We keep losing trailer, farm machinery and steel frame jobs because our welding cells can't reach the far end of a long seam. I want a floor-standing six-axis arc welding robot arm with a 2011 mm reach, from the swivel axis to the wrist centre. It carries 6 kg of torch and holder, with the weight up to 100 mm beyond the tool face and 50 mm off its axis. Some cells have a second table behind the robot, so it must also reach 800 mm behind its own axis, about a metre up, without swinging round. Plan on 600 a year, at a middle price.

It should swing through at least 300°, with the big axes at 170°/s or better, the wrist axes at 380°/s, and repeat to ±0.15 mm. Keep it under 250 kg without the feeder, for our forklift and stands. It lives in spatter and grinding dust at 0 to 45 °C. The torch cable is 30 mm thick and mustn't snag on clamps. If the controller loses one of the three big axes at full speed, the arm has to stop itself without breaking anything major. Greasing and changing the usual wear parts should be possible in the cell, without taking the arm apart.

Some things are fixed. The floor plates take four M16 anchors on a 300 mm square. The torch holder has a 50 mm spigot and six M4 screws on a 68 mm circle. Our 10 kg wire feeder has to ride on the arm near where the torch cable goes in, on four M8 screws at 75 x 58 mm. The control cabinet exists: 200 V, six servo amplifiers, 4700 W of motors in all, and two size 10B connectors, one for power and one for signals.

**Design reasoning**

**A long arm with a feeder on its back**

The worst static case is the arm stretched out level. I budget 30 kg for the upper arm with its reducer cases, 22 kg for the elbow, 15 kg for the forearm and 3 kg for the wrist. With the 6 kg load, the shoulder holds 9.81 × (30 × 0.375 + 22 × 0.78 + 15 × 1.43 + 3 × 1.88 + 6 × 2.06) = 666 N m. The 10 kg feeder, 0.69 m out, makes it 733 N m. This sum steers most of what follows.

The reach is 160 mm from swivel to shoulder, 750 mm of upper arm, then √(210² + 1057²) = 1078 mm to the bend axis, and 24 mm more to the twist axis: 2012 mm.

For the elbow I weigh a parallel link against a motor at the joint. The link would bring about 9 kg of motor and reducer down to the shoulder and save 9 × 0.75 × 9.81 = 66 N m. But the table behind the robot needs the forearm to swing from level forward to level backward. That is 180°, and a parallelogram flattens into its dead centre within any such swing. So the motor sits at the elbow, which turns from 85° down to 180° up. With the upper arm upright and the forearm back, the wrist is 1057 − 160 = 897 mm behind the swivel axis and 960 mm up.

A forked upper arm would hold the elbow from both sides, but the forearm has to fold past it. I put one arm on the right. The shoulder's joint face is only 74 mm from the centre plane, in which the forearm lies, so the reducer's angular contact bearings see a short sideways lever.

**What each axis needs and gets**

I count motor power at 3000 rpm, three times that torque at peak, and 80% through the gears.

- Swivel: 1600 W through 147:1 gives 599 N m, 1797 at peak. The stretched arm with feeder is about 120 kg m², so it reaches 195°/s in roughly 0.23 s, leaving out the rotor.
- Shoulder: 2000 W through 160:1 gives 815 N m against 733 needed, 2445 at peak. At 145:1 it would be 738, and the 5 N m left wouldn't carry the conduit and leads on the arm.
- Elbow: 750 W through 141:1 gives 269 N m against about 217.
- Roll: 150 W through 81:1 gives 30 N m against about 16.
- Bend: 100 W through 70:1 gives 17.8 N m against about 16.
- Twist: 100 W through 43.2:1 is held to 8 N m, 12 at peak, by the thrust that the pinion's bearings bear. It needs 3.

The big axes have cycloidal reducers, which take shocks and carry the links on their own bearings. Roll and bend have light strain wave units. Every motor has a brake and an absolute encoder. The powers add up to 4700 W.

**Iron below, aluminium above**

The shoulder has 82 N m in hand for the conduit, the leads and the torch cable, and each kilogram added at the elbow costs 7.4 N m. So the upper arm, elbow housing, forearm tube, forearm head and wrist body are A356, heat treated at the foundry. Base and turret are ductile iron, where mass costs little and the seats can be ground.

At 600 a year I sand cast them. Die casting tools for pieces this large would not pay back, and weldments would need long jigging and stress relief. Casting asks for 1 to 1.5° of draft on most walls, about 3 mm of stock on machined faces, and cores for the hollows. Flat covers and brackets are laser cut, and round pieces are turned.

The forearm tube is 110 mm across with a 7 mm wall. About 150 N m at its root over a section modulus of 54.9 cm³ is 2.7 MPa, so stiffness and room inside matter more than strength.

A pilot centres each bolted reducer face and a diamond pin clocks it. The pin leaves room along the line to the pilot, so the two don't fight. Friction carries the torque: nine M12 screws at 50 kN, with a coefficient of 0.15 and a 71 mm radius, hold 4.8 kN m against the swivel's 1.8.

**The torch cable down the middle**

A cable outside the forearm would be the first thing to catch on a clamp, and ±190° of roll would wrap it. I run it through the roll axis, which sets a chain of diameters. A liner of 40 mm bore and 42 mm outside stands still. The wrist's leads lie in the 7 mm between it and a fixed guard sleeve of 56 mm bore. The roll hub, bored 61, turns 1 mm clear of the guard, and its 67 mm outside passes a reducer bored 68. A second bearing, 77 mm behind the reducer's own, steadies the forearm.

That rules out wrist motors behind the elbow with concentric shafts: two more tubes with bearings won't fit there. Motors at the wrist itself would put bodies 105 mm long where the torch needs to get in. So both lie across a box at the front of the tube, and toothed belts run along a one-sided beam. The peak belt pull is only 0.95 N m / 15.9 mm = 60 N, so 9 mm belts do.

The bend reducer is hollow, and the twist shaft passes through it. Three spur gears and a hypoid set then turn a flange with a 50 mm bore. The price is that bending also turns the twist, which the controller must correct.

**Harness**

The swivel is hollow too: a 27 mm bundle rises through a 58 mm sleeve. Leads for the upper axes go on in one 34 mm conduit, which loops past the shoulder, lies in a groove of the upper arm, and loops again into the elbow.

**When the controller loses an axis**

Axes 1 to 3 each have a dog that forces a switch open just past the working range and drops the brakes. Steel pins back this up; they bend and are renewed. On the shoulder, the pin's soft sleeve is met before the switch opens. In aluminium the pin has a soft tip on a stout seat, so the tip yields before the casting does.

**Building and servicing it**

Assembly goes upward: reducer 1 into the turret, turret on the base, the upper arm with both its reducers, then the elbow, the forearm tube, and the forearm head with the wrist already on it. The bend reducer gets its bearings on the bench, standing by its wave generator on a mandrel, so no pressing force passes through its flexible parts. The wrist belts slip over their flanges with the motor loose and tipped, and slots of ±2 mm tension them.

**Check against the brief**

- Reach 2011 mm: met, 2012. Behind the axis 800 mm: met, 897, for the bare arm. The feeder then hangs beside the upper arm, and I don't know its width, so the buyer must give it, and that clearance is to be worked out and then tested. Swing 300°: met, 340°.
- Load 6 kg: met on paper at shoulder, elbow, roll, bend and twist, though the bend has less than 2 N m left for the torch cable's pull, which is to be tested. Servo ratings usually hold to 40 °C, so the supplier must give the torque left at 45 °C before these margins count. With the feeder on and the arm level at full stretch, the shoulder has 815 − 733 = 82 N m left for the conduit, the leads and the torch cable, which are to be weighed along with the links.
- Speeds: to be tested. I plan 195°/s or more on axes 1 and 3, 180°/s on axis 2 and 425°/s or more at the wrist, for which the large motors must reach about 4800 rpm and the roll motor 5740.
- Repeatability ±0.15 mm: to be tested.
- Mass under 250 kg: met by the budget of 217 kg, to be weighed.
- Torch cable: it fits, 30 mm in a 40 mm bore, and is covered as far as the front of the forearm's tube. From there about 0.4 m runs in the open beside the beam, held by one guide loop, so snagging is to be tested.
- Anchors, torch holder, feeder screws, connectors, 200 V and 4700 W: met.
- Stopping after an overrun: missed on axis 2 backward. I estimate that its stop takes 250 J before the arm touches the turret's lid, and a full-speed overrun of the stretched arm brings over 600 J: about 460 from the arm's 93 kg m², 140 from the motor's rotor, and the arm's fall while the stop gives. A failed controller can't slow it, so the backward range must end earlier, to make room for a longer stop that takes the full energy. The forward stop takes about 400 J, so it falls short too where a high stand lets the arm swing down stretched. Missed on axis 3 too: its stop takes about 120 J, and full speed with the load brings about 135 J. The feeder, the elbow housing and the forearm's own length add about 15 J and the motor's rotor about 16, so this stop too must be made to take the full energy, about 165 J plus the fall. On axis 1 the stretched arm brings ½ × 120 × 3.4² = 690 J, and the rotor adds to it. What that pin takes isn't shown, and must be worked out before the stop is tested.
- Greasing in the cell: met for the three big reducers and the wrist's gears, though the swivel's inlet is under the turret's lid. Missed for the roll and bend reducers, which have no grease ports. Each needs an inlet and an outlet within reach from outside. At the bend reducer only a narrow running gap keeps the grease off the belt, so pumping it in is to be tested. Wear parts: met for the twist belt, and only partly for the bend belt. There the twist pulley and the bearing bridge must come off too, and the bridge shares four of the reducer's six screws, so the wrist has to be propped. The bridge needs its own screws, for which room must be found. Missed for the roll belt, which encircles the hub, so the forearm and the roll reducer have to come off. A question for the buyer: may this belt wait for a workshop overhaul?
- Spatter, dust and 0 to 45 °C: dust missed at the elbow and the turret, the rest to be tested. The elbow has a gap of 6 mm or more round its motor, so it is not dust-tight. The gap needs a seal that lets the encoder's lead through, and the motors' heat is then to be tested. The housing has no vents: four holes of 6.6 mm would let in dust, and with 1.4 cm² in all they would hardly cool the motors. The turret's lid stops short of the conduit, which leaves the duct open there, its two lead grommets are open round the leads, and the 3 mm gap between turret and base leads to open drain holes. The duct needs a cover round the conduit and grommets that close on the leads, and the gap a seal.
- Price: not costed.

Other weak spots: the conduit bends tighter than I like near −90° at the shoulder, so its radius there must be checked against the maker's limit, and the loop lengthened if it falls short. The supplier must confirm the roll reducer's 68 mm bore. The stop pins in aluminium come out only with the casting heated to about 120 °C, and a way to do that in the cell without harming seals or grease has yet to be found. Axes 4 to 6 have software limits only.

**Next steps**

The model that follows has none of these changes yet; all three steps hold up its release.

1. Work out and draw in both stops of axis 2 and the stronger stop of axis 3, and work out the stop of axis 1.
2. Close the elbow and the turret, and add the grease ports and the bridge's screws.
3. Get the buyer's answer on the roll belt and the feeder's width, and work out the feeder's clearance.

design.py (build123d, millimetres) builds the pieces and their assembly, and ends with product, the parts list, where each made piece names the folder of its shop programs. Its other words: bodies: what moves as one, the first standing still; joins: how the copies of a body hold; joints: a tree, each at 0 in the pose drawn; couples: gears, screws, belts and cables; cables: drawn only; order: each copy with the way it comes from, and how far; show: about six seconds of the product at work; stands: false if it is held, hung or bolted down; mounted: what a wall, door or bench holds; yearly: how many are made in a year; spec: the ratings, loads, sizes and flows of such a product; drives: what moves each axis; tools: tool points with their payload. Part 1 of 6:

FILE: design.py
"""Six-axis arc welding arm: 6 kg payload, 2011 mm reach. Each link has its own frame, with the upper arm upright and the forearm level."""
import functools
import itertools
import math
from collections import namedtuple

from build123d import *


# ---------------------------------------------------------------- axes
SHOULDER_X, SHOULDER_Z = 160, 420
ARM_LENGTH, ELBOW_RISE, FOREARM_LENGTH = 750, 210, 1057
WRIST_OFFSET, FLANGE_REACH = 24, 125
POSE = {"swivel": 0, "shoulder": -37, "elbow": 4, "roll": 0, "bend": 88, "twist": 0}
RANGE = {"swivel": (-170, 170), "shoulder": (-90, 165), "elbow": (-180, 85), "roll": (-190, 190), "bend": (-130, 110), "twist": (-400, 400)}
SHOULDER, ARM_TOP, ROLL_AXIS = (SHOULDER_X, SHOULDER_Z), (0, ARM_LENGTH), (0, ELBOW_RISE)
BEND_AXIS, TWIST_AXIS, CENTRE = (FOREARM_LENGTH, 0), (0, WRIST_OFFSET), (0, 0)

BASE = Location()
TURRET = Rot(0, 0, POSE["swivel"])
ARM = TURRET * Pos(SHOULDER_X, 0, SHOULDER_Z) * Rot(0, POSE["shoulder"], 0)
ELBOW = ARM * Pos(0, 0, ARM_LENGTH) * Rot(0, POSE["elbow"], 0)
FOREARM = ELBOW * Pos(0, 0, ELBOW_RISE) * Rot(POSE["roll"], 0, 0)
WRIST = FOREARM * Pos(FOREARM_LENGTH, 0, 0) * Rot(0, POSE["bend"], 0)
FLANGE = WRIST * Pos(0, 0, WRIST_OFFSET) * Rot(POSE["twist"], 0, 0)

# ---------------------------------------------------------------- shop sizes
DRAFT, STOCK, LEAD_IN, PLAY, PRESS, GROUND_PRESS, NIP = 1.5, 3, 0.5, 0.04, 0.03, 0.02, 0.1  # NIP: a clamping ring meets its bearing before its joint face
# Pilots are H7 / h6. Seats too large for the boring head are ground in iron, and circle-milled to a probed size in aluminium
PILOT_PLAY, LARGEST_BORED = 0.03, 100
MILLED_PLAY = 0.1  # of the milled pilots that no gear or bearing runs true to: the upper arm's two, and the forearm tube's
RING_FIT, LARGE_RING_FIT = 0.006, 0.015  # the tightness of a pressed bearing ring (k5, N7), and that of a large one
PITCH = {3: 0.5, 4: 0.7, 5: 0.8, 6: 1, 8: 1.25, 10: 1.5, 12: 1.75}
TAP_DRILL = {3: 2.5, 4: 3.3, 5: 4.2, 6: 5, 8: 6.8, 10: 8.5, 12: 10.2}
CLEAR = {3: 3.4, 4: 4.5, 5: 5.5, 6: 6.6, 8: 9, 10: 11, 12: 13.5}
HEAD = {3: 5.5, 4: 7, 5: 8.5, 6: 10, 8: 13, 10: 16, 12: 18}  # ISO 4762
HEX_KEY = {3: 2.5, 4: 3, 5: 4, 6: 5, 8: 6, 10: 8, 12: 10}
HEX_HEAD = {5: (8, 3.5), 6: (10, 4)}  # ISO 4017: across the flats, and high
SUNK = {clear: size for size, clear in CLEAR.items()}  # ISO 10642 heads are 2.24 d across
PLUG_PITCH, PLUG_WASHER, DRAIN_PLUG, GREASE_WAY = 1, (10, 14, 1), 8, 6  # M10 x 1: DIN 908 on a DIN 7603 ring at the inlets, DIN 906 at the outlets
# A pilot centres each bolted face and a diamond pin clocks it: its shank is pressed in, and its nose bears only across the radius, on two lands
PIN_NOSE, PIN_LAND, PIN_PLAY, PIN_RELIEF = {3: 4, 6: 8, 8: 10}, {3: 0.5, 6: 1, 8: 1.3}, 0.05, 30  # PIN_RELIEF: degrees from the lands' axis to each flank
KEY_PROUD, KEY_CLEAR = 1.2, 0.2  # low parallel keys under the pulleys
MARK_WIDE, MARK_DEEP = 3, 2  # at an axis's zero, one gauge blade drops into the marks on both sides of the joint
O_RING_Z, O_RING_CORD, O_RING_SEAT = 4.5, 2, 1.5  # squeezed by about 25%
DRILL_POINT = 0.3  # height of a 118 degree point, in diameters

# Machined features. "way" is the side that the tool comes from, "level" the face's coordinate on that axis,
# and a point is (y, z), (x, z) or (x, y) on a face across x, y or z.
Flat = namedtuple("Flat", "name way level low high")
Seat = namedtuple("Seat", "name way level at d depth fit cored", defaults=(False, 0))
Slot = namedtuple("Slot", "name way level start end d depth")
Hole = namedtuple("Hole", "name way level points d depth kind frame fine", defaults=("drill", None, None))  # drill, flat, sunk, ream, tap, tap through
Turned = namedtuple("Turned", "outside inside chamfer", defaults=((), LEAD_IN))  # steps (diameter, length), from z = 0 upward


def spigot(d):
    """The diameter that slides into a seat."""
    return d - PILOT_PLAY


def milled_seat(pilot):
    """The milled diameter that a bought unit's spigot slides into."""
    return spigot(pilot) + MILLED_PLAY


def ring(pcd, count, first=0, centre=CENTRE):
    """Points spaced evenly on a bolt circle."""
    return [polar(pcd / 2, first + 360 * k / count, centre) for k in range(count)]


def polar(radius, angle, centre=CENTRE):
    return (centre[0] + radius * math.cos(math.radians(angle)), centre[1] + radius * math.sin(math.radians(angle)))


def grid(across, high, centre=CENTRE):
    """The four corners of a rectangle."""
    return [(centre[0] + i * across / 2, centre[1] + j * high / 2) for i, j in ((-1, -1), (1, -1), (1, 1), (-1, 1))]


def pair(at, span):
    return [(at[0] - span / 2, at[1]), (at[0] + span / 2, at[1])]


def shifted(points, by):
    return [(u + by[0], v + by[1]) for u, v in points]


def rotated(points, angle):
    return [polar(math.hypot(u, v), math.degrees(math.atan2(v, u)) + angle) for u, v in points]


# ---------------------------------------------------------------- servo motors, each with brake and absolute encoder
Motor = namedtuple("Motor", "square flange pilot pilot_high pcd screw shaft shaft_long key stator brake encoder_d encoder socket")
SWIVEL_MOTOR = Motor(130, 12, 110, 5, 145, 8, 22, 44, 8, 118, 36, 96, 46, (36, 14, 24))  # ordered with a short shaft
SHOULDER_MOTOR = Motor(130, 12, 110, 5, 145, 8, 22, 55, 8, 134, 36, 96, 46, (48, 42, 56))
ELBOW_MOTOR = Motor(80, 8, 70, 3, 90, 5, 19, 35, 6, 94, 36, 66, 30, (20, 12, 24))
SMALL_MOTOR = Motor(40, 7, 30, 2.5, 46, 3, 8, 25, 3, 57, 26, 38, 22, (12, 4, 12))

# ---------------------------------------------------------------- overtravel of axes 1 to 3
# Within 2.2 degrees past the controller's limit a dog's ramp has pushed a switch 2 mm in, which forces its contacts open and drops the brakes.
# The pins of the stops bend to take what speed is left, and are then drawn and renewed. They are met 2.7 to 4.8 degrees past the limit; on axis 2,
# where the arm has little room over the turret, the soft sleeve is met at 1 degree, and the switch opens while it gives.
# In the aluminium links a pin is a soft tip on a stout seat, and is struck well out from its root: the tip yields at 26 kN on axis 2 and 13 kN on axis 3,
# while the casting round the seat stays elastic. Axis 2 takes about 400 J forward and 250 J backward, and axis 3 about 120 J.
SWITCH_BODY, SWITCH_HOLES, SWITCH_HEAD, SWITCH_REACH, PLUNGER_D, PLUNGER_STROKE = (65, 31, 30), 20, 32, 32, 10, 3  # EN 50047
DOG_THICK, DOG_LEAD, RAMP_RISE, RAMP_ANGLE = 4, 0.3, 3.5, 30
# Only their press fits keep the pins in, also when the aluminium is warm; those two are drawn with the casting heated to 120 C.
Stop = namedtuple("Stop", "seat shank tip long press")
SWIVEL_STOP, SHOULDER_STOP, ELBOW_STOP = Stop(22, 56, 20, 16, 0.05), Stop(36, 42, 20, 22, 0.05), Stop(20, 50, 14, 26, PRESS)
LONG_PIN, SHORT_PIN, ELBOW_PIN = (Turned([(stop.seat + stop.press, stop.shank), (stop.tip, stop.long)]) for stop in (SWIVEL_STOP, SHOULDER_STOP, ELBOW_STOP))
STOP_PAD, STOP_PULLER, STOP_JACK = 32, 6, 8


def dog_span(swept, radius):
    """The angles between which a dog stands: all that its plunger does not sweep within the range."""
    ramp = math.radians(RAMP_ANGLE)
    ahead = PLUNGER_D / 2 * math.tan(ramp / 2) - (RAMP_RISE - PLUNGER_STROKE) / math.tan(ramp)
    margin = math.degrees(ahead / radius) + DOG_LEAD
    return max(swept) + margin, min(swept) + 360 - margin


# ---------------------------------------------------------------- base
FOOT, FOOT_PAD, FOOT_UNDER, FOOT_TOP, ANCHOR_SQUARE = 350, 66, 12, 30, 300
DRUM_R, DRUM_WALL, DRUM_TOP, DRUM_TAPER, DRUM_SCREW = 168, 12, 190, 4, (90, 175)
DECK_UNDER, DECK_SEAT, DECK_TOP, SKIRT_WALL, RIBS = 100, 121, 125, 22, 6
CLAMP_SCREW, CLAMP_REACH, EARTH_SCREW = (-56, 0), 19, polar(58, 140)
RISER_D, TRUNK_D = 27, 19  # the bundles of leads in the base and in the elbow
# The switch of axis 1 lies behind a hatch in the drum, on a plate that lifts out with it; swivelling brings the dog and the stop pin there too
SERVICE_AT, SERVICE_WINDOW, SERVICE_COVER, SERVICE_SCREWS = (126, 149), (88, 58), (42, 70), grid(38, 44)  # degrees round the drum, and height; the window in mm
SWIVEL_TRIP, SWIVEL_TRACK, SWIVEL_SWITCH_SEAT, SWIVEL_SWITCH_LEAD = 108, 120, 119, polar(132, 160)
SWIVEL_SWITCH_TURN = SWIVEL_TRIP - 82
SWIVEL_SWITCH = polar(-SWITCH_HEAD, SWIVEL_SWITCH_TURN, polar(SWIVEL_TRACK, SWIVEL_TRIP))
SWITCH_PLATE_THICK, SWITCH_PLATE_R, SWITCH_PLATE_ENDS, SWITCH_PLATE_SCREWS = 6, 23, pair((7, 7), 26), pair((7, 23), 26)
SWITCH_PLATE_SEAT = SWIVEL_SWITCH_SEAT - SWITCH_PLATE_THICK
STOP_LUG, STOP_LUG_TOP = 132, 171
OUTLET_R, OUTLET_ANGLE, OUTLET_Z = 78, 140, 107  # the old grease of axis 1 leaves through the deck, to a plug outside the drum
SWIVEL_OUTLET = polar(OUTLET_R, OUTLET_ANGLE)
BOTTOM_D, BOTTOM_SCREWS = 324, ring(310, 6, 30)
NECK_X, NECK_HALF, NECK_TOP, NECK_WALL, NECK_BLEND = -205, 80, 160, 14, 14
BOX_REAR, BOX_HALF, BOX_KNEE, BOX_SLOPE, BOX_WALL = -350, 130, 52, 28, 6
BOX_SLANT = (NECK_TOP - BOX_KNEE) / math.cos(math.radians(BOX_SLOPE))
BOX_BROW = BOX_REAR + BOX_SLANT * math.sin(math.radians(BOX_SLOPE))
SLOPE = Pos((BOX_REAR + BOX_BROW) / 2, 0, (BOX_KNEE + NECK_TOP) / 2) * Rot(0, BOX_SLOPE - 90, 0)  # x up the slope, z out of it
BOX_SEAT = NECK_X - 8
BOX_SCREWS = grid(146, 56, (0, 103))
SHEET, PLATE, PANEL_THICK = 2, 3, 6
PANEL, PANEL_WINDOW = (108, 236), (90, 200)
PANEL_SCREWS = grid(80, 220) + [(0, -110), (0, 110)]
SOCKETS, SOCKET_CUTOUT = [(0, 68), (0, 6)], (66, 35)  # size 10B bulkhead housings, holes 83 x 32
SOCKET_SCREWS = [p for at in SOCKETS for p in grid(83, 32, at)]
EARTH_STUD, STUD_LONG, LUG_THICK, STUD_WASHER, STUD_NUT = (22, -88), 20, 1.5, (6.4, 12, 1.6), (10, 5.2, 6)
HATCH_AT, HATCH, HATCH_WINDOW = (-249, 0), (72, 150), (56, 112)
HATCH_SCREWS = grid(56, 134, HATCH_AT)
BOARD, BOARD_THICK, BOARD_CORNER, BOARD_HOLES, STANDOFF = (48, 100), 1.6, 2, grid(40, 92), 8
BOARD_PLUG, ENCODERS, CELL_HOLDERS, HOLDER_PEGS = (0, 43), 6, pair((0, -10), 20), [(6, 23.25), (-6, -23.25)]  # AA holders
INDEX_X, INDEX_AT, INDEX_SIZE, INDEX_THICK = 172, (-14, 178), (48, 20), 6
INDEX_SCREWS = [(INDEX_AT[0] + side * 14, INDEX_AT[1]) for side in (-1, 1)]

# ---------------------------------------------------------------- axis 1: hollow cycloidal reducer, centre gear and pinion
TURRET_UNDER, SWIVEL_FLANGE, SWIVEL_PILOT, SWIVEL_CARRIER = 193, 22, 199, 170
SWIVEL_MOTOR_ANGLE, MOTOR_DECK = 90, 250
SWIVEL_MODULE, CENTRE_TEETH, PINION_TEETH, SWIVEL_RATIO = 2, 88, 22, 36.75
SWIVEL_MOTOR_AT = polar(SWIVEL_MODULE * (CENTRE_TEETH + PINION_TEETH) / 2, SWIVEL_MOTOR_ANGLE)
SWIVEL_CARRIER_PCD, SWIVEL_CASE_PCD = 142, 233
SWIVEL_CARRIER_SCREWS, SWIVEL_CASE_SCREWS = ring(SWIVEL_CARRIER_PCD, 9), ring(SWIVEL_CASE_PCD, 10, SWIVEL_MOTOR_ANGLE + 18)
SWIVEL_CARRIER_DOWEL, SWIVEL_CASE_DOWEL, SWIVEL_DOG_SCREW = polar(SWIVEL_CARRIER_PCD / 2, 20), polar(SWIVEL_CASE_PCD / 2, 18), SWIVEL_CASE_SCREWS[5]
SWIVEL_DOG, SWIVEL_DOG_THICK, SWIVEL_DOG_FLOOR = (103, 128), 15, 4
SWIVEL_DOG_UNDER = TURRET_UNDER - SWIVEL_FLANGE - SWIVEL_DOG_THICK
SWIVEL_MOTOR_SCREWS = ring(SWIVEL_MOTOR.pcd, 4, 45, SWIVEL_MOTOR_AT)
GEAR_UNDER, GEAR_FACE, GEAR_ROOF, GEAR_SCREWS = 207, 18, 228, ring(118, 6)
CENTRE_BEARING, SLEEVE_SEAL, SLEEVE_SCREWS = (80, 100, 10), (64, 80, 8), ring(78, 4, 45)
SLEEVE = Turned([(92, 6), (64 - PLAY, 153)], [(58, 159)], 1)
CENTRE_GEAR = Turned([(SWIVEL_MODULE * (CENTRE_TEETH + 2), GEAR_FACE), (86, 3), (80 + LARGE_RING_FIT, 10)], [(72, 31)])
PINION = Turned([(SWIVEL_MODULE * (PINION_TEETH + 2), GEAR_FACE + 2), (38, 16)], [(22, 36)])
PINION_SET_SCREW = 28
STOP_RADIUS, STOP_DEEP, STOP_ROOF, SLEEVE_O_RING_Z = 140, 34, 10, 135

# ---------------------------------------------------------------- turret
DISC_TOP, DUCT_UNDER, DUCT_TOP, DUCT_SIDE, DUCT_WALL = 213, 203, 283, -140, 11
DUCT = [(112, -66, 8), (40, -66, 8), (40, 44, 8), (-92, 44, 8), (-92, 122, 8), (-146, 122, 24), (-204, 0, 185), (-130, DUCT_SIDE, 24), (112, DUCT_SIDE, 30)]
LID = [(22, -70, 4), (-40, -70, 4), (-40, -38, 4), (34, -38, 4), (34, 40, 4), (-96, 40, 4), (-96, 118, 6), (-143, 118, 20), (-199, 0, 181), (-127, -136, 20), (22, -136, 4)]
LID_SCREWS = [(-14, -130), (-66, -130), (-119, -128), (-164, -42), (-164, 42), (-135, 111), (27, 33)]
RING_R, RING_Y, UPRIGHT_Y, SHOULDER_SEAT = 117, -71, -20, -44
LIFT_Y, LIFT_THICK, LIFT_EYE = 177, 12, (-58, 379)
LIFT_PLATE = [(44, 206, 4), (44, 286, 14), (-48, 452, 35), (-104, 372, 35), (-78, 322, 40), (-76, 206, 4)]
LIFT_SCREWS, LIFT_TAPS = [(0, 234), (-44, 234)], grid(70, 60, (-20, 256))
HOLDER_SCREW, HOLDER_FLOOR, LEAD_WINDOW, LEAD_SILL, LEAD_WINDOWS = (11, -118), 223, 40, 254, (-62, -4)
TURRET_EARTH = polar(119, 236)
# The conduit leaves the duct upward and outward. Its 580 mm loop stands off the shoulder's hub and has slack over the whole range of axis 2
CONDUIT_START = Pos(44, -105, 283) * Rot(0, 0, -45) * Rot(0, -45, 0)
BUFFER_AT, BUFFER = (SHOULDER_X + 100, SHOULDER_Z), (26, 14)
SHOULDER_TRIP, SHOULDER_TRACK, SHOULDER_DOG, SWITCH_SEAT = 105, 136, (120, 141), -56
SHOULDER_SWITCH = polar(SWITCH_HEAD, SHOULDER_TRIP + 90, polar(SHOULDER_TRACK, SHOULDER_TRIP, SHOULDER))
SHOULDER_SWITCH_SCREWS = ring(SWITCH_HOLES, 2, SHOULDER_TRIP, SHOULDER_SWITCH)
STOP_NOSES = [[(-20, 300, 5), (-20, 370, 5), (-58, 360, 5), (-54, 338, 10)], [(204, 206, 4), (238, 206, 4), (222, 245, 4), (204, 245, 4)]]  # the stops of axis 2
STOP_NOSE_Y = (-44, -56)  # they meet only the last 8 mm of the pin

# ---------------------------------------------------------------- axes 2 and 3: cycloidal reducers, case on the upper arm
# Each outlet is (radius, angle): old grease leaves there through the carrier and the casting behind it.
Cycloid = namedtuple("Cycloid", "flange_d flange pilot pilot_deep collar carrier reach tail case_screw case_holes screw holes hub gear end_screw seal ratio "
                                "case_dowel dowel outlet")
SHOULDER_CASE_PCD, ELBOW_CASE_PCD = 198, 145
SHOULDER_GEAR = Cycloid(214, 16, 182, 30, 6, 170, 30, 48, 8, ring(SHOULDER_CASE_PCD, 16, 11.25), 10,
                        [polar(70, 90 * k + a) for k in range(4) for a in (-20, 0, 20)], 40, 28, (6, 60), (40, 55, 8), 160,
                        polar(SHOULDER_CASE_PCD / 2, 180), polar(50, 45), (56, -34))
ELBOW_GEAR = Cycloid(159, 12, 124, 22, 7, 112, 24, 34, 6, ring(ELBOW_CASE_PCD, 12, 5), 10,
                     [polar(46.5, 90 * k + a) for k in range(4) for a in (-15, 15)], 32, 20, (5, 55), (32, 45, 7), 141,
                     polar(ELBOW_CASE_PCD / 2, 20), polar(34, 45), (38, -56))
SHOULDER_OUTLET_Y, ELBOW_OUTLET_Y, ELBOW_OUTLET_RIM = -35, -44, 90
CARRIER_WASHER, CARRIER_WELL = (10.5, 20, 2), 13  # ISO 7089, 300 HV, under the heads that bear on aluminium

# ---------------------------------------------------------------- upper arm
ARM_INNER, ARM_PARTING, ARM_OUTER, ARM_WALL, ARM_FLANGE_Y = -78, -86, -144, 10, -74
ARM_CIRCLES = [(0, 0, 96), (917, 430, -900), (0, ARM_LENGTH, 68), (782, 440, 900)]
ARM_WINDOWS, ARM_WINDOW_D = [(-52, 322), (-52, 465), (-40, 598)], 48
GROOVE, GROOVE_R, GROOVE_FLOOR = [(-62, 120), (-48, 725)], 22, -104
GROOVE_RAMPS = (135, 268, 650, 745)
COVER_BENDS, COVER_FLAP, COVER_ANGLE = (268, 628), 70, 21
COVER_SCREWS = [(-96, 284), (-24, 284), (-99, 412), (-24, 412), (-95, 550), (-21, 550)]
FLAP_X, SADDLE_AT, SADDLE_SPAN, CONDUIT_D = (-59, -50), 42, 60, 34
TIE_HOLES = [[], pair((0, 62), 20) + pair((0, 62), 60)]  # for the user's cable ties, in the upper flap
ARM_PLUGS, ARM_BLEED = [(4, -56), (0, ARM_LENGTH + 30)], (25, -30)
DOG_SCREWS, DOG_HEADS = [polar(125, angle) for angle in (-16, -28, -78)], -95
ARM_STOP, ARM_STOP_Y, ARM_STOP_BOSS = (-38, 212), -70, 52
ARM_LUG, ARM_LUG_Y = [(-118, 668, 9), (-84, 632, 10), (-70, 690, 10)], -98  # the rear stop of axis 3; the arm's front edge is the other
ARM_CROWN, ELBOW_MARK = ARM_OUTER - 1, (84, 96)

# ---------------------------------------------------------------- elbow and axis 4
ELBOW_RIGHT, ELBOW_LEFT, ELBOW_WALL, ELBOW_FLOOR, ELBOW_SEAT, ELBOW_MOTOR_Y = -50, 67, 8, -38, -54, -29
EAR_BACK = 45
ELBOW_SHAPE = [(-160, -84, 14), (52, -84, 76), (180, 86, 16), (167, 150, 14), (167, 206, 14), (84, 206, 14), (72, 166, 20), (-28, 85, 40), (-160, 85, 14)]
ELBOW_EAR = [(-34, 60, 14), (166, 60, 14), (166, 278, 14), (98, 278, 14), (92, 240, 14), (22, 240, 24), (-34, 122, 24)]
ELBOW_PLATE = [(-158, -82, 12), (51, -82, 74), (178, 86, 14), (166, 148, 6), (166, 162, 4), (96, 162, 4), (96, 238, 4), (23, 238, 22), (-32, 122, 22), (-32, 83, 6), (-158, 83, 12)]
ELBOW_PLATE_SCREWS = [(-150, -74), (-62, -76), (88, -21), (167, 92), (158, 150), (-150, 75), (-56, 77)]
DOME_SHAPE = [(50, 58, 8), (110, 132, 20), (92, 176, 60), (92, 238, 10), (23, 238, 22), (-32, 122, 22), (0, 76, 10)]
DOME_CROWN = [(52, 74, 8), (92, 134, 20), (78, 176, 60), (78, 224, 12), (30, 224, 20), (-18, 122, 16), (14, 88, 10)]
DOME_NOSE = [(84, 138, 4), (150, 138, 4), (150, 161, 4), (84, 161, 4)]
DOME_SCREWS, DOME_TOP = [(2, 87), (85, 231), (96, 129)], 104
ROLL_COVER_SCREWS = [(158, 172), (158, 268), (106, 268)]
PLATE_THREADS, COVER_THREADS = [(115, 53), (139, 57)], [(121, 246), (133, 246)]  # for the user's hose clips, closed by screws
BROW_THREADS = pair((-24, -76), 24)  # two more, on the sloping face under the barrel
BELL_R, BARREL_R, BARREL_X, BARREL_REAR, ROLL_FACE, ROLL_PILOT = 80, 66, 96, 62, 180, 110
ROLL_CASE_PCD, ROLL_HUB_PCD = 131, 96
ROLL_CASE_SCREWS, ROLL_HUB_SCREWS, BUSH_SCREWS = ring(ROLL_CASE_PCD, 8, 22.5), ring(ROLL_HUB_PCD, 8, 22.5), ring(74, 4, 45)
ROLL_CASE_DOWEL, ROLL_HUB_DOWEL = polar(ROLL_CASE_PCD / 2, 90), polar(ROLL_HUB_PCD / 2, 0)
ROLL_MOTOR_AT, ROLL_MOTOR_X, BRACKET_Y, BRACKET_SCREWS = (25, 92), 132, -4, [(118, 60), (118, 124)]
BRACKET_SEAT, BELT_GUARD = BRACKET_Y - SHEET, [(107, 50, 4), (136, 50, 6), (158, 80, 6), (158, 112, 4), (131, 112, 4), (131, 134, 4), (107, 134, 4)]
ROLL_OUTPUT, ROLL_RATIO, ROLL_BORE, ROLL_WAVE, ROLL_RECESS, TORCH_BORE = 222, 30, 68, (100, 15), (76, 3), 50
BULKHEAD, ROLL_BEARING, BELT_SLOT = (110, 130), (65, 85, 10), (141, 161)  # the second bearing of axis 4 takes the forearm's moment
ROLL_HUB_X, ROLL_HUB_THICK, ROLL_HUB_BORE, HUB_PILOT = BULKHEAD[1] - ROLL_BEARING[2] - 1, 14, 61, 146
ROLL_HUB = Turned([(ROLL_BEARING[0] - PLAY / 4, 12), (ROLL_BORE - 1, 88), (spigot(ROLL_RECESS[0]), ROLL_RECESS[1]), (HUB_PILOT - MILLED_PLAY, ROLL_HUB_THICK)], [(ROLL_HUB_BORE, 117)])
# The welding cable runs inside the liner, and the wrist's leads in the 7 mm between the liner and a guard sleeve. Both tubes stand still with the elbow,
# and the hub turns 1 mm clear of the sleeve
LINER_D, LINER_BORE, LINER_ENDS, LINER_BANDS, LEAD_R, LEAD_SPREAD = 42, 40, (56, 639), (104, 246), 23.6, 13
GUARD_X, GUARD_SEAT, GUARD_PRESS = 113, (72, 5), 0.1  # H7 / u7
GUARD = Turned([(GUARD_SEAT[0] + GUARD_PRESS, GUARD_SEAT[1]), (ROLL_HUB_BORE - 2, 120)], [(56, 125)])
BUSH_SPIGOT, BUSH_FLANGE, LINER_PRESS = 16, 8, 0.2  # the liner is pressed into the entry bush over half its diameter
BUSH = Turned([(59.8, BUSH_SPIGOT), (86, BUSH_FLANGE)], [(LINER_D - LINER_PRESS, BUSH_SPIGOT + BUSH_FLANGE - 2), (LINER_BORE, 2)])
CONDUIT_ENTRY, ELBOW_POST, POST_R, LAMP_AT = (146, 102), (134, 49), 17, (-127, 46)
POST_END = ARM_INNER + 8  # the cast post ends short of the upper arm, which meets only the sleeved pin
GLAND_SEAT, GLAND_FLANGE, GLAND_SCREWS = ELBOW_RIGHT - 8, (60, 4), ring(52, 3, 90)
ELBOW_CLAMP, ELBOW_CLAMP_HIGH = (93, 98), 19
FEEDER_RAILS, FEEDER_HOLES, FEEDER_SEAT = (-140, -65), (-20, 38), 89  # the wire feeder's four M8
SUPPORT_AT, SUPPORT_SEAT, SUPPORT_SPAN = (134, 0), ELBOW_RISE + 74, 30
ELBOW_SWITCH, SWITCH_PAD, ELBOW_EARTH = (0, -33), -86, (-84, 10)
SWITCH_LEAD, LEAD_GLAND_SEAT, LEAD_GLAND = (-120, -24), -81, (12, 1.5, 8)  # its thread, pitch and length
ELBOW_SWITCH_SCREWS = ring(SWITCH_HOLES, 2, 90, ELBOW_SWITCH)
ELBOW_PLUNGER = (ELBOW_SWITCH[0] + SWITCH_HEAD, SWITCH_PAD - SWITCH_BODY[2] / 2)
ELBOW_DOG, ELBOW_DOG_SCREWS = (66, 110), ELBOW_GEAR.case_holes[4:7]
CLINCH_HOLE = 5.4

# ---------------------------------------------------------------- forearm
BELL_X, BELL_SEAT, BELL_FRONT = 182, 236, 252
TUBE_R, TUBE_WALL, RIDGE_HALF, RIDGE_TOP, TUBE_FLANGE, TUBE_END = 55, 7, 24, 70, 586, 602
TUBE_SCREWS, TUBE_DOWELS, BELL_HEADS, TUBE_HEADS = ring(132, 4, 45), ring(132, 2), 248, 589
HEAD_R, HEAD_FRONT, BEAM_INNER, BEAM_FLOOR, BEAM_RIM, BEAM_WALL, COVER_OUTER = 78, 644, -55, -64, -88, 5, -109
BEAM_CIRCLES = [(630, -34, 18), (690, -32, 20), (738, -14, -22), (*BEND_AXIS, 48), (752, -48, 150), (634, 80, 22)]
# From the plug room to the wrist the open beam has a thicker web and two stout chords; the lower one starts beside the motor box
PLUG_ROOM_END, WEB_FLOOR = 690, -63
BEAM_CHORDS = [[(706, 106), (775, 86, 40), (990, 52, 60), (1034, 50), (1034, 60)],
               [(703, 29, 5), (703, -52), (1026, -52), (1026, -40), (990, -24, 60), (770, 29, 60)]]
BEAM_SCREWS = [(624, -40), (746, 14), (925, -16), (FOREARM_LENGTH + 43.5, 0), (936, 64), (764, 95), (618, 72)]
MOTOR_BOX, MOTOR_BOX_END = [(612, 42, 10), (740, 42, 10), (740, 102, 10), (612, 102, 22)], 49
TWIST_MOTOR_AT, BEND_MOTOR_AT, TWIST_MOTOR_Y, BEND_MOTOR_Y = (652, 75), (708, 75), -77, BEAM_FLOOR
MOTOR_PLATE_SLOTS = [(-12, -33), (12, -33)]
NOSE_FACE, NOSE_SEAT = HEAD_FRONT - 10, 54
NOSE_BUSH = Turned([(60, 2), (NOSE_SEAT + 2 * PLAY, 8)], [(LINER_D + 0.4, 8), (LINER_BORE, 2)])
PLUG_ROOM_ENTRY, CONNECTOR_AT, CONNECTOR_SEAT, HEAD_EARTH = (631, -6), (666, -6), -68, (636, -28)
CONNECTOR, CONNECTOR_PITCH, CONNECTOR_SCREWS = (24, 44, 16), 10, [(0, -29), (0, 29)]
LOOP_X, LOOP_THICK, LOOP_SCREWS = 895, 10, [(900, 12), (900, 52)]
BEND_CASE_PCD, BEND_PCD, BEND_OUTPUT, BEND_RATIO = 69, 42, 54, 50
BEND_CASE_SCREWS, BEND_SCREWS = ring(BEND_CASE_PCD, 6, 30), ring(BEND_PCD, 6, 30)
BEND_CASE_DOWEL, BEND_DOWEL = polar(BEND_CASE_PCD / 2, 180), polar(BEND_PCD / 2, 180)
WRIST_SWEEP = 212  # the beam is faced wherever the wrist's collar and cap pass it
# A bridge over the pulley of axis 5 holds the wave generator in a bearing between the two belts; a small one on the twist shaft holds its inner end
BEND_FLANGE, BRIDGE_PILOT, BRIDGE_GAP, BRIDGE_FOOT, BRIDGE_BEARING, INPUT_BEARING = 5, 56, 53, 8, (25, 37, 7), (10, 15, 4)
# The bridge slides on over that bearing, whose ISO 464 snap ring then lies on its boss
SNAP_RING, SNAP_THICK, SNAP_GROOVE, SNAP_LAND = (35.7, 39.8), 0.85, 0.95, 1.3  # inside and outside; the groove lies SNAP_LAND from the bearing's face
BRIDGE = Turned([(77, 18.5), (44, 2.85)], [(BRIDGE_PILOT, 15.5), (BRIDGE_BEARING[1] + RING_FIT, 5.85)], 0.3)
# Two spiral rings in the generator's grooves: one hands its thrust to the bridge's bearing, the other keeps the small bearing in its seat
SPIRAL_THICK, SPIRAL_GROOVE, SPIRAL_END = 0.5, 0.6, 1.5  # a groove's bearing flank lies SPIRAL_END from the generator's end
THRUST_RING, INPUT_RING = (24.2, 28.6), (13, 15.7)  # inside and outside, as they sit
BRIDGE_SCREWS = BEND_CASE_SCREWS[:2] + BEND_CASE_SCREWS[4:]

# ---------------------------------------------------------------- HTD 5M belt stages, 9 wide
BELT_PITCH, BELT_WIDE, BELT_BACK, PITCH_LINE, PULLEY_FACE = 5, 9, 1.7, 0.57, 11
GROOVE_DEEP, GROOVE_ROOT, GROOVE_FLANK, GROOVE_TIP = 2.16, 1.6, 6, 0.48  # the HTD 5M groove: depth, root radius, flank angle and tip radius
# Each pulley has one flange turned on, and a steel ring for the other, over which a lip is rolled after the teeth are cut
RING_THICK, LIP_WALL, LIP_HIGH, LIP_ROLLED = 1, 1, 1.3, (0.8, 0.7)  # the rolled lip's overlap and height
BRACKET_WASHER, PLATE_WASHER = (5.3, 10, 1), (4.3, 9, 0.8)  # ISO 7089, 300 HV, under the heads that clamp the motors' tensioning slots
Pulley = namedtuple("Pulley", "teeth bore key hub recess", defaults=(None, None))  # hub and recess: diameter and length
MOTOR_PULLEY, PULLEY_SCREW = Pulley(20, SMALL_MOTOR.shaft, SMALL_MOTOR.key, (20, 3)), 3
ROLL_PULLEY, BEND_PULLEY, TWIST_PULLEY = Pulley(54, 73, 6, (84, 7)), Pulley(28, BRIDGE_BEARING[0], 4, (30, 2)), Pulley(40, 10, 3, recess=(46, 6.5))
ROLL_BELT_X, BEND_BELT_Y, TWIST_BELT_Y, BELT_FLOAT = 146.5, -71.5, -90, (PULLEY_FACE - BELT_WIDE) / 2  # the inner edge of each toothed face

# ---------------------------------------------------------------- wrist and axis 6
WRIST_COLLAR, WRIST_BACK, WRIST_FLOOR, WRIST_RIM, WRIST_R, WRIST_REAR, WRIST_FRONT = -54, -52, -45, -34, 50, 60, 104
WRIST_MODULE, SHAFT_TEETH, IDLER_TEETH, HYPOID_TEETH, HYPOID_RATIO, WRIST_GEAR_Y, WRIST_GEAR_FACE = 1, 25, 42, 36, 15, -44, 6
HYPOID_AT, CAP_Y, CAP_THICK, CAP_PILOT = (72, -4), -50, 3.5, 39
FIRST_MESH, SECOND_MESH = WRIST_MODULE * (SHAFT_TEETH + IDLER_TEETH) / 2, WRIST_MODULE * (IDLER_TEETH + HYPOID_TEETH) / 2
IDLER_ANGLE = math.degrees(math.atan2(HYPOID_AT[1], HYPOID_AT[0])
                           + math.acos((FIRST_MESH**2 + math.hypot(*HYPOID_AT)**2 - SECOND_MESH**2) / (2 * FIRST_MESH * math.hypot(*HYPOID_AT))))
IDLER_AT = polar(FIRST_MESH, IDLER_ANGLE)
WRIST_PLATE_SCREWS = [(-32, 17), (-22, -29), (50, 36), (48, -36)]
WRIST_PLATE_THICK, CABLE_RELIEF, RELIEF_WIDE, RELIEF_DEEP = 5, [(64, 4), (8, -14)], 56, 2.5  # the plate is hollowed where the welding cable swings
CLIP_PAD_AT, CLIP_PAD, CLIP_SEAT, CAP_RECESS = (82, WRIST_OFFSET), (14, 46), WRIST_R + 1, (16, 0.6)
CLIP_THREADS = ring(32, 2, 90, CLIP_PAD_AT)  # for the user's hose clip, closed by screws
CAP_SCREWS, RETAINER_SCREWS = ring(47, 3, 0, HYPOID_AT), ring(93.5, 6, 0, TWIST_AXIS)
IDLER_BEARING, SHAFT_BEARING, PINION_BEARING, CROSS_ROLLER = (8, 16, 5), (10, 19, 5), (8, 19, 6), (70, 86, 8)
FLANGE_SEAL, REAR_SEAL, REAR_SEAL_X = (74, 84, 5), (54, 60, 3), 65.5
SHAFT_SEAL, SHAFT_SEAL_SUNK = (10, 17, 5), 0.5  # keeps the wrist's grease from the belts
SHAFT_SHIM = (10.1, 13, 0.5)  # between the twist pulley and the inner ring of its bearing
# Shims, chosen at assembly, set the hypoid pinion's mounting distance, its bearings' preload and the backlash
SHIM, PINION_SHIM, RING_SHIM = 0.3, (8.1, 14), (81, CROSS_ROLLER[1] - 0.1)
TWIST_SHAFT = Turned([(10 - PLAY / 2, 56.5), (12, 3), (WRIST_MODULE * (SHAFT_TEETH + 2), WRIST_GEAR_FACE)], (), 0.3)
TWIST_KEY = (1, 9)  # its ends along the shaft
IDLER = Turned([(WRIST_MODULE * (IDLER_TEETH + 2), WRIST_GEAR_FACE)], [(14, 1), (16 - RING_FIT, 5)], 0.3)
IDLER_PIN = Turned([(6 + PRESS, 6), (10, 2), (8 + RING_FIT, 8.5)], (), 0.3)
IDLER_SPACER = Turned([(10.4, 3.8)], [(8.1, 3.8)], 0.2)  # between the idler's bearing and the wrist plate
GEAR_BOSS = 1 - SHIM
HYPOID_GEAR = Turned([(11, GEAR_BOSS), (WRIST_MODULE * (HYPOID_TEETH + 2), WRIST_GEAR_FACE), (11, GEAR_BOSS)], [(8 - GROUND_PRESS, WRIST_GEAR_FACE + 2 * GEAR_BOSS)], 0.3)
PINION_Y = (CAP_Y - 1, WRIST_GEAR_Y + WRIST_GEAR_FACE + GEAR_BOSS)  # where the pinion's two bearings start
WRIST_CAP = Turned([(55, CAP_THICK), (spigot(CAP_PILOT), 5)], [(0, 2), (16.5, 0.5), (PINION_BEARING[1] + RING_FIT, PINION_BEARING[2])], 0.3)
WRIST_INLET, WRIST_OUTLET, GAUGE_AT, GAUGE_SEAT = (71, WRIST_OFFSET), (14, -41), (78, 0), WRIST_OFFSET + WRIST_R + 1
RETAINER = Turned([(86 - PLAY, 2 + NIP), (2 * WRIST_R, 9 - NIP)], [(80, 6), (84, 5)])
FLANGE_START, RING_GEAR_X, RING_GEAR_SCREWS = 62, 77.4, ring(61, 6, 30)
TOOL_FLANGE = Turned([(54 - PLAY, 32 + NIP), (70 - PLAY / 2, 8 - NIP), (74, 14), (80, 9)], [(TORCH_BORE, 63)])
TOOL_HOLES, TOOL_DOWEL = ring(68, 6), [polar(34, 15)]


# ================================================================ sketch and feature helpers
PLANES = {"x": Plane.YZ, "y": Plane.XZ, "z": Plane.XY}
WAYS = {"+x": (1, 0, 0), "-x": (-1, 0, 0), "+y": (0, 1, 0), "-y": (0, -1, 0), "+z": (0, 0, 1), "-z": (0, 0, -1)}
UP, DOWN = (Align.CENTER, Align.CENTER, Align.MIN), (Align.CENTER, Align.CENTER, Align.MAX)


def point(axis, level, at):
    return {"x": (level, *at), "y": (at[0], level, at[1]), "z": (*at, level)}[axis]


def facing(way, level, at=CENTRE, spin=0):
    """A place on a face, with its z along the way that the face looks."""
    return Plane(point(way[1], level, at), x_dir=PLANES[way[1]].x_dir, z_dir=WAYS[way]).location * Rot(0, 0, spin)


def chain(bends):
    """The sketch inside arcs (start, middle, end) and the lines between them."""
    with BuildSketch() as sketch:
        with BuildLine():
            for (start, middle, end), following in zip(bends, bends[1:] + bends[:1]):
                if math.dist(start, end) > 1e-6:
                    ThreePointArc(start, middle, end)
                if math.dist(end, following[0]) > 1e-6:
                    Line(end, following[0])
        make_face()
    return sketch.sketch


def outline(corners, inset=0):
    """A polygon of corners (u, v) or (u, v, radius); inset moves the sides of an anticlockwise one inward."""
    bends = []
    for before, corner, after in zip(corners[-1:] + corners[:-1], corners, corners[1:] + corners[:1]):
        here = Vector(corner[:2])
        back, on = (Vector(before[:2]) - here).normalized(), (Vector(after[:2]) - here).normalized()
        half, split, turn = math.radians(back.get_angle(on)) / 2, (back + on).normalized(), math.copysign(1, on.cross(back).Z)
        here += split * turn * inset / math.sin(half)
        radius = max(corner[2] - turn * inset, 3 if inset else 0) if len(corner) > 2 else 0
        spots = here + back * radius / math.tan(half), here + split * radius * (1 / math.sin(half) - 1), here + on * radius / math.tan(half)
        bends.append(tuple((p.X, p.Y) for p in spots))
    return chain(bends)


def wrapped(circles, inset=0):
    """The outline that a belt takes anticlockwise round circles (u, v, radius); it passes behind those of negative radius."""
    circles = [(u, v, r - inset) for u, v, r in circles]
    runs = [math.degrees(math.atan2(b[1] - a[1], b[0] - a[0]) + math.asin((a[2] - b[2]) / math.dist(a[:2], b[:2])))
            for a, b in zip(circles, circles[1:] + circles[:1])]
    bends = []
    for (u, v, r), arrive, leave in zip(circles, runs[-1:] + runs[:-1], runs):
        sweep = (leave - arrive) % 360 - (360 if r < 0 else 0)
        bends.append(tuple(polar(r, arrive + sweep * share - 90, (u, v)) for share in (0, 0.5, 1)))
    return chain(bends)


def oblong(across, high, centre=CENTRE, radius=0):
    return outline([(*p, radius) for p in grid(across, high, centre)])


def sector(inner, outer, start, end):
    angles = start, (start + end) / 2, end
    return chain([tuple(polar(outer, angle) for angle in angles), tuple(polar(inner, angle) for angle in angles[::-1])])


def slab(axis, sketch, start, end, edge=0, draft=DRAFT):
    """A sketch extruded along an axis; it narrows toward the end by the draft, and the end's edge is rounded."""
    with BuildPart() as body:
        face = sketch.face()
        extrude(face if face.normal_at().Z > 0 else -face, abs(end - start), taper=draft)
        if edge:
            fillet(body.faces().sort_by(Axis.Z)[-1].edges(), edge)
    sign = -1 if axis == "y" else 1
    solid = body.part if sign * (end - start) > 0 else body.part.mirror(Plane.XY)
    return PLANES[axis].offset(sign * start).location * solid


def spun(axis, profile, at=CENTRE):
    """A profile of corners (radius, level) or (radius, level, corner radius) revolved about an axis."""
    with BuildPart() as body:
        revolve(Plane.XZ * outline(profile), Axis.Z)
    return facing("+" + axis, 0, at) * body.part


def rod(axis, d, start, end, at=CENTRE):
    return spun(axis, [(0, start), (d / 2, start), (d / 2, end), (0, end)], at)


def boss(axis, d, start, end, at=CENTRE, edge=2):
    """A cast boss: drafted, with a round edge at its end."""
    top = d / 2 - abs(end - start) * math.tan(math.radians(DRAFT))
    return spun(axis, [(0, start), (d / 2, start), (top, end, edge), (0, end)], at)


def drill_depth(hole):
    """How deep the drill's full diameter goes."""
    return hole.depth + 2 * PITCH[hole.d] if hole.kind == "tap" else hole.depth


def tap_drill(hole):
    return hole.d - hole.fine if hole.fine else TAP_DRILL[hole.d]


def zero_mark(way, level, start, end, extra=0):
    return Slot("zero mark", way, level, start, end, MARK_WIDE, MARK_DEEP + extra)

def dowel_hole(way, level, at, d, length):
    """The H7 hole for one half of a pin, which is shut in between the two bolted faces."""
    return Hole("dowel", way, level, [at], d, length / 2 + 0.5, "ream")


def outlet_holes(mouth, d, depth):
    """A passage for old grease, drilled inward from a plug's thread."""
    return [Hole("grease outlet", "+z", 0, [CENTRE], d, depth, frame=mouth), Hole("drain plug", "+z", 0, [CENTRE], 10, DRAIN_PLUG + 2, "tap", mouth, PLUG_PITCH)]


def machine(features):
    """Cuts a table of machined features from the part that is being built."""
    for f in features:
        sign = sum(WAYS[f.way])
        if isinstance(f, Flat):
            corners = [f.low, (f.high[0], f.low[1]), f.high, (f.low[0], f.high[1])]
            add(slab(f.way[1], outline(corners), f.level, f.level + sign * (STOCK + 1), draft=0), mode=Mode.SUBTRACT)
        elif isinstance(f, Slot):
            add(slab(f.way[1], wrapped([(*f.start, f.d / 2), (*f.end, f.d / 2)]), f.level - sign * f.depth, f.level, draft=0), mode=Mode.SUBTRACT)
        else:
            r = f.d / 2
            if isinstance(f, Seat):
                wall = [(r + LEAD_IN, 0), (r, -LEAD_IN)] if f.fit else [(r, 0)]
                profile, places = [(0, 0), *wall, (r, -f.depth), (0, -f.depth)], [facing(f.way, f.level, f.at)]
            else:
                core, deep = tap_drill(f) / 2 if f.kind == "tap" else r, drill_depth(f)
                below = [(core, -f.depth), (core, -deep)] if f.kind == "tap" else []
                mouth = [(1.12 * SUNK[f.d], 0), (r, r - 1.12 * SUNK[f.d])] if f.kind == "sunk" else [(r, 0)]
                profile = [(0, 0), *mouth, (r, -f.depth), *below, (0, -deep - (0 if f.kind == "flat" else 2 * core * DRILL_POINT))]
                places = [(f.frame or BASE) * facing(f.way, f.level, at) for at in f.points]
            cutter = spun("z", profile)
            with Locations(*places):
                add(cutter, mode=Mode.SUBTRACT)


def steps_profile(steps, chamfer, bore=False):
    """The corners (radius, z) along turned steps, with every outer corner chamfered."""
    corners, z, way = [], 0, -1 if bore else 1
    for k, (d, length) in enumerate(steps):
        r = d / 2
        for other, end, inward in ((k - 1, z, 1), (k + 1, z + length, -1)):
            step = way * (r - steps[other][0] / 2) if 0 <= other < len(steps) else chamfer
            cut = min(chamfer, step) if step > 0 and d else 0
            corners += [(r - way * cut, end), (r, end + inward * cut)][::inward] if cut else [(r, end)]
        z += length
    return [p for p, before in zip(corners, [None] + corners) if p != before]


def length_of(turned):
    return sum(length for _, length in turned.outside)


def lathe(turned):
    """Revolves turned steps into the part that is being built."""
    bore = steps_profile(turned.inside or [(0, length_of(turned))], turned.chamfer, bore=True)
    corners = steps_profile(turned.outside, turned.chamfer) + bore[::-1]
    revolve(Plane.XZ * outline(corners), Axis.Z)


BACKLASH = 0.05  # taken off the teeth of each gear


def cut_teeth(module, teeth, face, start=0):
    """Cuts involute gaps of 20 degrees into the blank that is being built; a tooth stands on +x."""
    pitch, pressure = module * teeth / 2, math.radians(20)
    base, root, tip = pitch * math.cos(pressure), pitch - 1.25 * module, pitch + 1.1 * module
    involute = lambda r: math.tan(math.acos(base / r)) - math.acos(base / r)
    gap = lambda r: math.degrees((math.pi / 2 + BACKLASH / module) / teeth - involute(pitch) + involute(max(r, base)))
    foot = root + 0.3 * module
    radii = [foot + (tip - foot) * share for share in (0, 0.5, 1)]
    with BuildSketch() as space:
        with BuildLine():
            for side in (-1, 1):
                ThreePointArc(*[polar(r, side * gap(r)) for r in radii])
            ThreePointArc(polar(foot, -gap(foot)), (root, 0), polar(foot, gap(foot)))
            Line(polar(tip, -gap(tip)), polar(tip, gap(tip)))
        make_face()
    cutter = slab("z", space.sketch, start, start + face, draft=0)
    with PolarLocations(0, teeth, 180 / teeth):
        add(cutter, mode=Mode.SUBTRACT)


def meshed(driver, driver_teeth, driver_spin, driven, driven_teeth):
    """The angle at which a gear's teeth fall into the gaps of its driver."""
    line = math.degrees(math.atan2(driven[1] - driver[1], driven[0] - driver[0]))
    return line + 180 + (180 + (line - driver_spin) * driver_teeth) / driven_teeth


def pierce(points, d, thick):
    with Locations(*points):
        Cylinder(d / 2, thick, align=UP, mode=Mode.SUBTRACT)


# ================================================================ castings: the outside, the cored rooms, and the machined features
DRUM_SIDE = [(DRUM_R + DRUM_TAPER / 2, FOOT_TOP + 0.6, 4), (DRUM_R - DRUM_TAPER / 2, DRUM_TOP + STOCK)]
NECK_SIDE = [(NECK_X - 35, NECK_HALF + 3, 8), (-149, NECK_HALF + 3, NECK_BLEND), (-136, 101, 8), (-116, 88, 8)]  # it blends into the drum


def on_drum(angle, z):
    """A place on the drum's drafted wall, with its z pointing out and its y up."""
    (_, low, _), (top_r, top) = DRUM_SIDE
    slope = DRUM_TAPER / (top - low)
    return Rot(0, 0, angle) * Pos(top_r + (top - z) * slope, 0, z) * Rot(0, -math.degrees(math.atan(slope)), 0) * facing("+x", 0)


@functools.cache
def base_outside():
    with BuildPart() as body:
        add(slab("z", oblong(FOOT, FOOT, radius=24), FOOT_UNDER, FOOT_TOP, 5))
        for at in grid(FOOT - FOOT_PAD, FOOT - FOOT_PAD):
            add(slab("z", oblong(FOOT_PAD, FOOT_PAD, at, 24), FOOT_UNDER, -STOCK))
        add(spun("z", [(0, FOOT_UNDER), (DRUM_R + 6.4, FOOT_UNDER), (DRUM_R + 6.2, FOOT_TOP + 0.2), *DRUM_SIDE, (0, DRUM_TOP + STOCK)]))
        add(slab("z", outline([(x, -y, r) for x, y, r in NECK_SIDE] + NECK_SIDE[::-1]), FOOT_UNDER, NECK_TOP, 3))
        split(bisect_by=Plane.YZ.offset(NECK_X - STOCK))
        add(slab("x", oblong(INDEX_SIZE[0] + 6, INDEX_SIZE[1] + 4, INDEX_AT, 4), DRUM_R - 10, INDEX_X + STOCK))
    return body.part


@functools.cache
def base_rooms():
    inner, skirt = DRUM_R - DRUM_WALL, DRUM_R - SKIRT_WALL
    with BuildPart() as upper:
        add(spun("z", [(0, DECK_SEAT + STOCK), (0, DRUM_TOP + 30), (inner, DRUM_TOP + 30), (inner, DECK_SEAT - 5, 8), (104, DECK_SEAT - 5, 4),
                       (96, DECK_TOP + STOCK, 3), (80, DECK_TOP + STOCK), (80, DECK_SEAT + STOCK)]))
        for wide, top in ((16, STOP_LUG_TOP), (44, STOP_LUG_TOP - 19)):  # stop lug of axis 1, on its buttress
            add(slab("z", oblong(44, wide, (-STOP_LUG - 22, 0), 4), DECK_SEAT - 8, top, 3, draft=0), mode=Mode.SUBTRACT)
        add(Rot(0, 0, SERVICE_AT[0]) * slab("x", oblong(*SERVICE_WINDOW, (0, SERVICE_AT[1]), 8), inner - 16, DRUM_R + 10, draft=0))
    with BuildPart() as rooms:
        add(upper.part)
        add(spun("z", [(0, -30), (skirt, -30), (skirt, DECK_UNDER + 2, 8), (94, DECK_UNDER + 2, 4), (88, DECK_UNDER - STOCK, 3), (0, DECK_UNDER - STOCK)]))
        rib = slab("y", outline([(skirt + 4, 30), (skirt + 4, DECK_UNDER + 6), (96, DECK_UNDER + 6), (96, DECK_UNDER - 6, 6)]), -7, 7, draft=0)
        with PolarLocations(0, RIBS, 180 / RIBS):
            add(rib, mode=Mode.SUBTRACT)
        add(rod("z", 58, DECK_UNDER - 10, DECK_TOP + 10))
        add(Rot(0, 0, OUTLET_ANGLE) * slab("z", outline([(86, -11, 4), (skirt + 8, -11, 4), (skirt + 4, 26, 4), (86, 15, 4)]), DECK_UNDER + 6, DECK_UNDER - 4, 3),
            mode=Mode.SUBTRACT)  # pad round the grease outlet
        wide = 2 * (NECK_HALF - NECK_WALL)
        add(slab("x", oblong(wide, 68, (0, 62), 10), NECK_X - 30, -120, draft=0))
        add(slab("x", oblong(wide, NECK_TOP - NECK_WALL - 40, (0, (NECK_TOP - NECK_WALL + 40) / 2), 10), NECK_X - 30, -DRUM_R - 4, 6, draft=0))
    return rooms.part


BASE_DRAINS = Hole("drains", "+z", DECK_SEAT - 5, ring(250, 4, 80), CLEAR[6], 15)
BASE_MOUTH = Rot(0, 0, OUTLET_ANGLE) * facing("+x", DRUM_R + 0.5, (0, OUTLET_Z))
BASE_OUTLET = outlet_holes(BASE_MOUTH, 9, DRUM_R - 1 - OUTLET_R)
SERVICE_PLACE = on_drum(*SERVICE_AT) * Pos(0, 0, -DRUM_R)  # its y is the axis that the cover is rolled about
SERVICE_SEATS = [Rot(0, angle, 0) * Pos(0, up, DRUM_R) for angle, up in sorted(SERVICE_SCREWS)]
DRUM_THREADS = [Hole("drum thread", "+z", 0, [CENTRE], 5, DRUM_WALL + 1, "tap through", place)
                for place in [on_drum(*DRUM_SCREW), *[SERVICE_PLACE * seat for seat in SERVICE_SEATS]]]
BASE_CUTS = [
    BASE_DRAINS, *BASE_OUTLET, *DRUM_THREADS,
    *[Flat("foot", "-z", 0, (x - 36, y - 36), (x + 36, y + 36)) for x, y in grid(FOOT - FOOT_PAD, FOOT - FOOT_PAD)],
    Seat("deck underside", "-z", DECK_UNDER - STOCK - 1, CENTRE, 168, STOCK + 1, cored=58),
    Hole("carrier screws", "-z", DECK_UNDER, SWIVEL_CARRIER_SCREWS, CLEAR[12], 27),
    Hole("sleeve screws", "-z", DECK_UNDER, SLEEVE_SCREWS, 5, 10, "tap"),
    Hole("cable clamp screw", "-z", DECK_UNDER, [CLAMP_SCREW], 5, 9, "tap"),
    Hole("earth screw", "-z", DECK_UNDER, [EARTH_SCREW], 5, 10, "tap"),
    Hole("bottom plate screws", "-z", FOOT_UNDER, BOTTOM_SCREWS, 5, 10, "tap"),
    Hole("anchor holes", "-z", 0, grid(ANCHOR_SQUARE, ANCHOR_SQUARE), 18, FOOT_TOP + 1),
    Flat("drum rim", "+z", DRUM_TOP, (-DRUM_R - 10, -DRUM_R - 10), (DRUM_R + 10, DRUM_R + 10)),
    Seat("deck top", "+z", DECK_TOP + STOCK + 1, CENTRE, 204, STOCK + 1, cored=150),
    Seat("carrier pilot", "+z", DECK_TOP, CENTRE, SWIVEL_CARRIER, DECK_TOP - DECK_SEAT, True, 58),
    Seat("sleeve bore", "+z", DECK_SEAT, CENTRE, 64, DECK_SEAT - DECK_UNDER + 1, True, 58),
    Hole("anchor seats", "+z", FOOT_TOP + 1, grid(ANCHOR_SQUARE, ANCHOR_SQUARE), 32, 2, "flat"),
    dowel_hole("+z", DECK_SEAT, SWIVEL_CARRIER_DOWEL, 8, 20),
    Hole("grease way", "+z", DECK_SEAT, [SWIVEL_OUTLET], GREASE_WAY, DECK_SEAT - OUTLET_Z),
    Slot("switch plate seat", "+z", DECK_SEAT, *shifted(rotated(SWITCH_PLATE_ENDS, SWIVEL_SWITCH_TURN), SWIVEL_SWITCH), 2 * SWITCH_PLATE_R + 1, DECK_SEAT - SWITCH_PLATE_SEAT),
    Hole("switch plate screws", "+z", SWITCH_PLATE_SEAT, shifted(rotated(SWITCH_PLATE_SCREWS, SWIVEL_SWITCH_TURN), SWIVEL_SWITCH), 5, 9, "tap"),
    Hole("switch lead", "+z", DECK_SEAT - 5, [SWIVEL_SWITCH_LEAD], 8, 15),
    Flat("neck face", "-x", NECK_X, (-NECK_HALF - 6, 8), (NECK_HALF + 6, NECK_TOP + 4)),
    Hole("box screws", "-x", NECK_X, BOX_SCREWS, 6, 14, "tap"),
    Flat("index pad", "+x", INDEX_X, (INDEX_AT[0] - 30, INDEX_AT[1] - 14), (INDEX_AT[0] + 30, INDEX_AT[1] + 14)),
    Hole("index screws", "+x", INDEX_X, INDEX_SCREWS, 6, 10, "tap")]


def casting(outside, rooms, cuts):
    """A casting less its cored rooms, then machined."""
    with BuildPart() as piece:
        add(outside)
        add(rooms, mode=Mode.SUBTRACT)
        machine(cuts)
    return piece.part


def make_base():
    return casting(base_outside(), base_rooms(), BASE_CUTS)


BOX_EDGE = 5
BOX_SIDE = [(BOX_REAR - 1, FOOT_UNDER), (NECK_X + 4, FOOT_UNDER), (NECK_X + 1.4, NECK_TOP), (BOX_BROW, NECK_TOP), (BOX_REAR, BOX_KNEE)]


@functools.cache
def box_outside():
    with BuildPart() as body:
        add(slab("y", outline(BOX_SIDE), -BOX_HALF - 10, BOX_HALF + 10, draft=0))
        add(slab("z", oblong(2 * FOOT + 100, 2 * BOX_HALF + 4), 0, NECK_TOP + 10, draft=1.2), mode=Mode.INTERSECT)
        fillet(body.edges(), BOX_EDGE)
    return body.part


@functools.cache
def box_rooms():
    inside = [(BOX_REAR, FOOT_UNDER, 12), (NECK_X, FOOT_UNDER, 12), (NECK_X, NECK_TOP - 2, 12), (BOX_BROW + 3, NECK_TOP - 2, 12), (BOX_REAR, BOX_KNEE - 4, 12)]
    with BuildPart() as rooms:
        add(slab("y", outline(inside, BOX_WALL), -BOX_HALF + BOX_WALL + 1, BOX_HALF - BOX_WALL - 1, draft=0))
        add(slab("x", oblong(176, 84, (0, 106), 8), NECK_X, BOX_SEAT - 2, draft=0), mode=Mode.SUBTRACT)
        add(slab("x", oblong(120, 96, (0, 84), 10), NECK_X - 20, NECK_X + 20, draft=0))
        add(SLOPE * slab("z", oblong(*PANEL_WINDOW, radius=8), -14, 16, draft=0))
        add(slab("z", oblong(*HATCH_WINDOW, HATCH_AT, 6), NECK_TOP - 14, NECK_TOP + 16, draft=0))
    return rooms.part


BOX_CUTS = [
    Flat("joint face", "+x", NECK_X, (-BOX_HALF - 4, 8), (BOX_HALF + 4, NECK_TOP + 4)),
    Hole("box screws", "+x", NECK_X, BOX_SCREWS, CLEAR[6], 11),
    Hole("screw seats", "-x", BOX_SEAT - 3, BOX_SCREWS, 14, 3, "flat"),
    Hole("hatch screws", "+z", NECK_TOP, HATCH_SCREWS, 4, 10, "tap through"),
    Hole("panel screws", "+z", 0, PANEL_SCREWS, 5, 12, "tap through", SLOPE)]


def make_connector_box():
    return casting(box_outside(), box_rooms(), BOX_CUTS)


GUSSET_ROOT, GUSSET_TURNS, GUSSET_SPAN = (212, UPRIGHT_Y - 6), (112, 143), 100
GUSSET_PLACES = [Pos(*at) * Rot(0, 0, turn) for at, turn in zip((GUSSET_ROOT, polar(GUSSET_SPAN, GUSSET_TURNS[0], GUSSET_ROOT)), GUSSET_TURNS)]
GUSSET_SHAPES = [[(-12, 208, 4), (24, 208, 4), (44, 250, 20), (30, 296, 6), (GUSSET_SPAN + 2, 252, 4), (GUSSET_SPAN + 2, 296, 4), (-12, 356, 4)],
                 [(-2.5, 252.5, 4), (20, 240, 10), (20, DISC_TOP - 3, 4), (122, DISC_TOP - 3, 4), (122, 238, 6), (-2.5, 297, 4)]]
OUTLET_BOSS, OUTLET_BOSS_R = 22, RING_R + 2
TURRET_MOUTH = Pos(SHOULDER_X, SHOULDER_OUTLET_Y, SHOULDER_Z) * Rot(0, 90 - SHOULDER_GEAR.outlet[1], 0) * Pos(0, 0, OUTLET_BOSS_R)
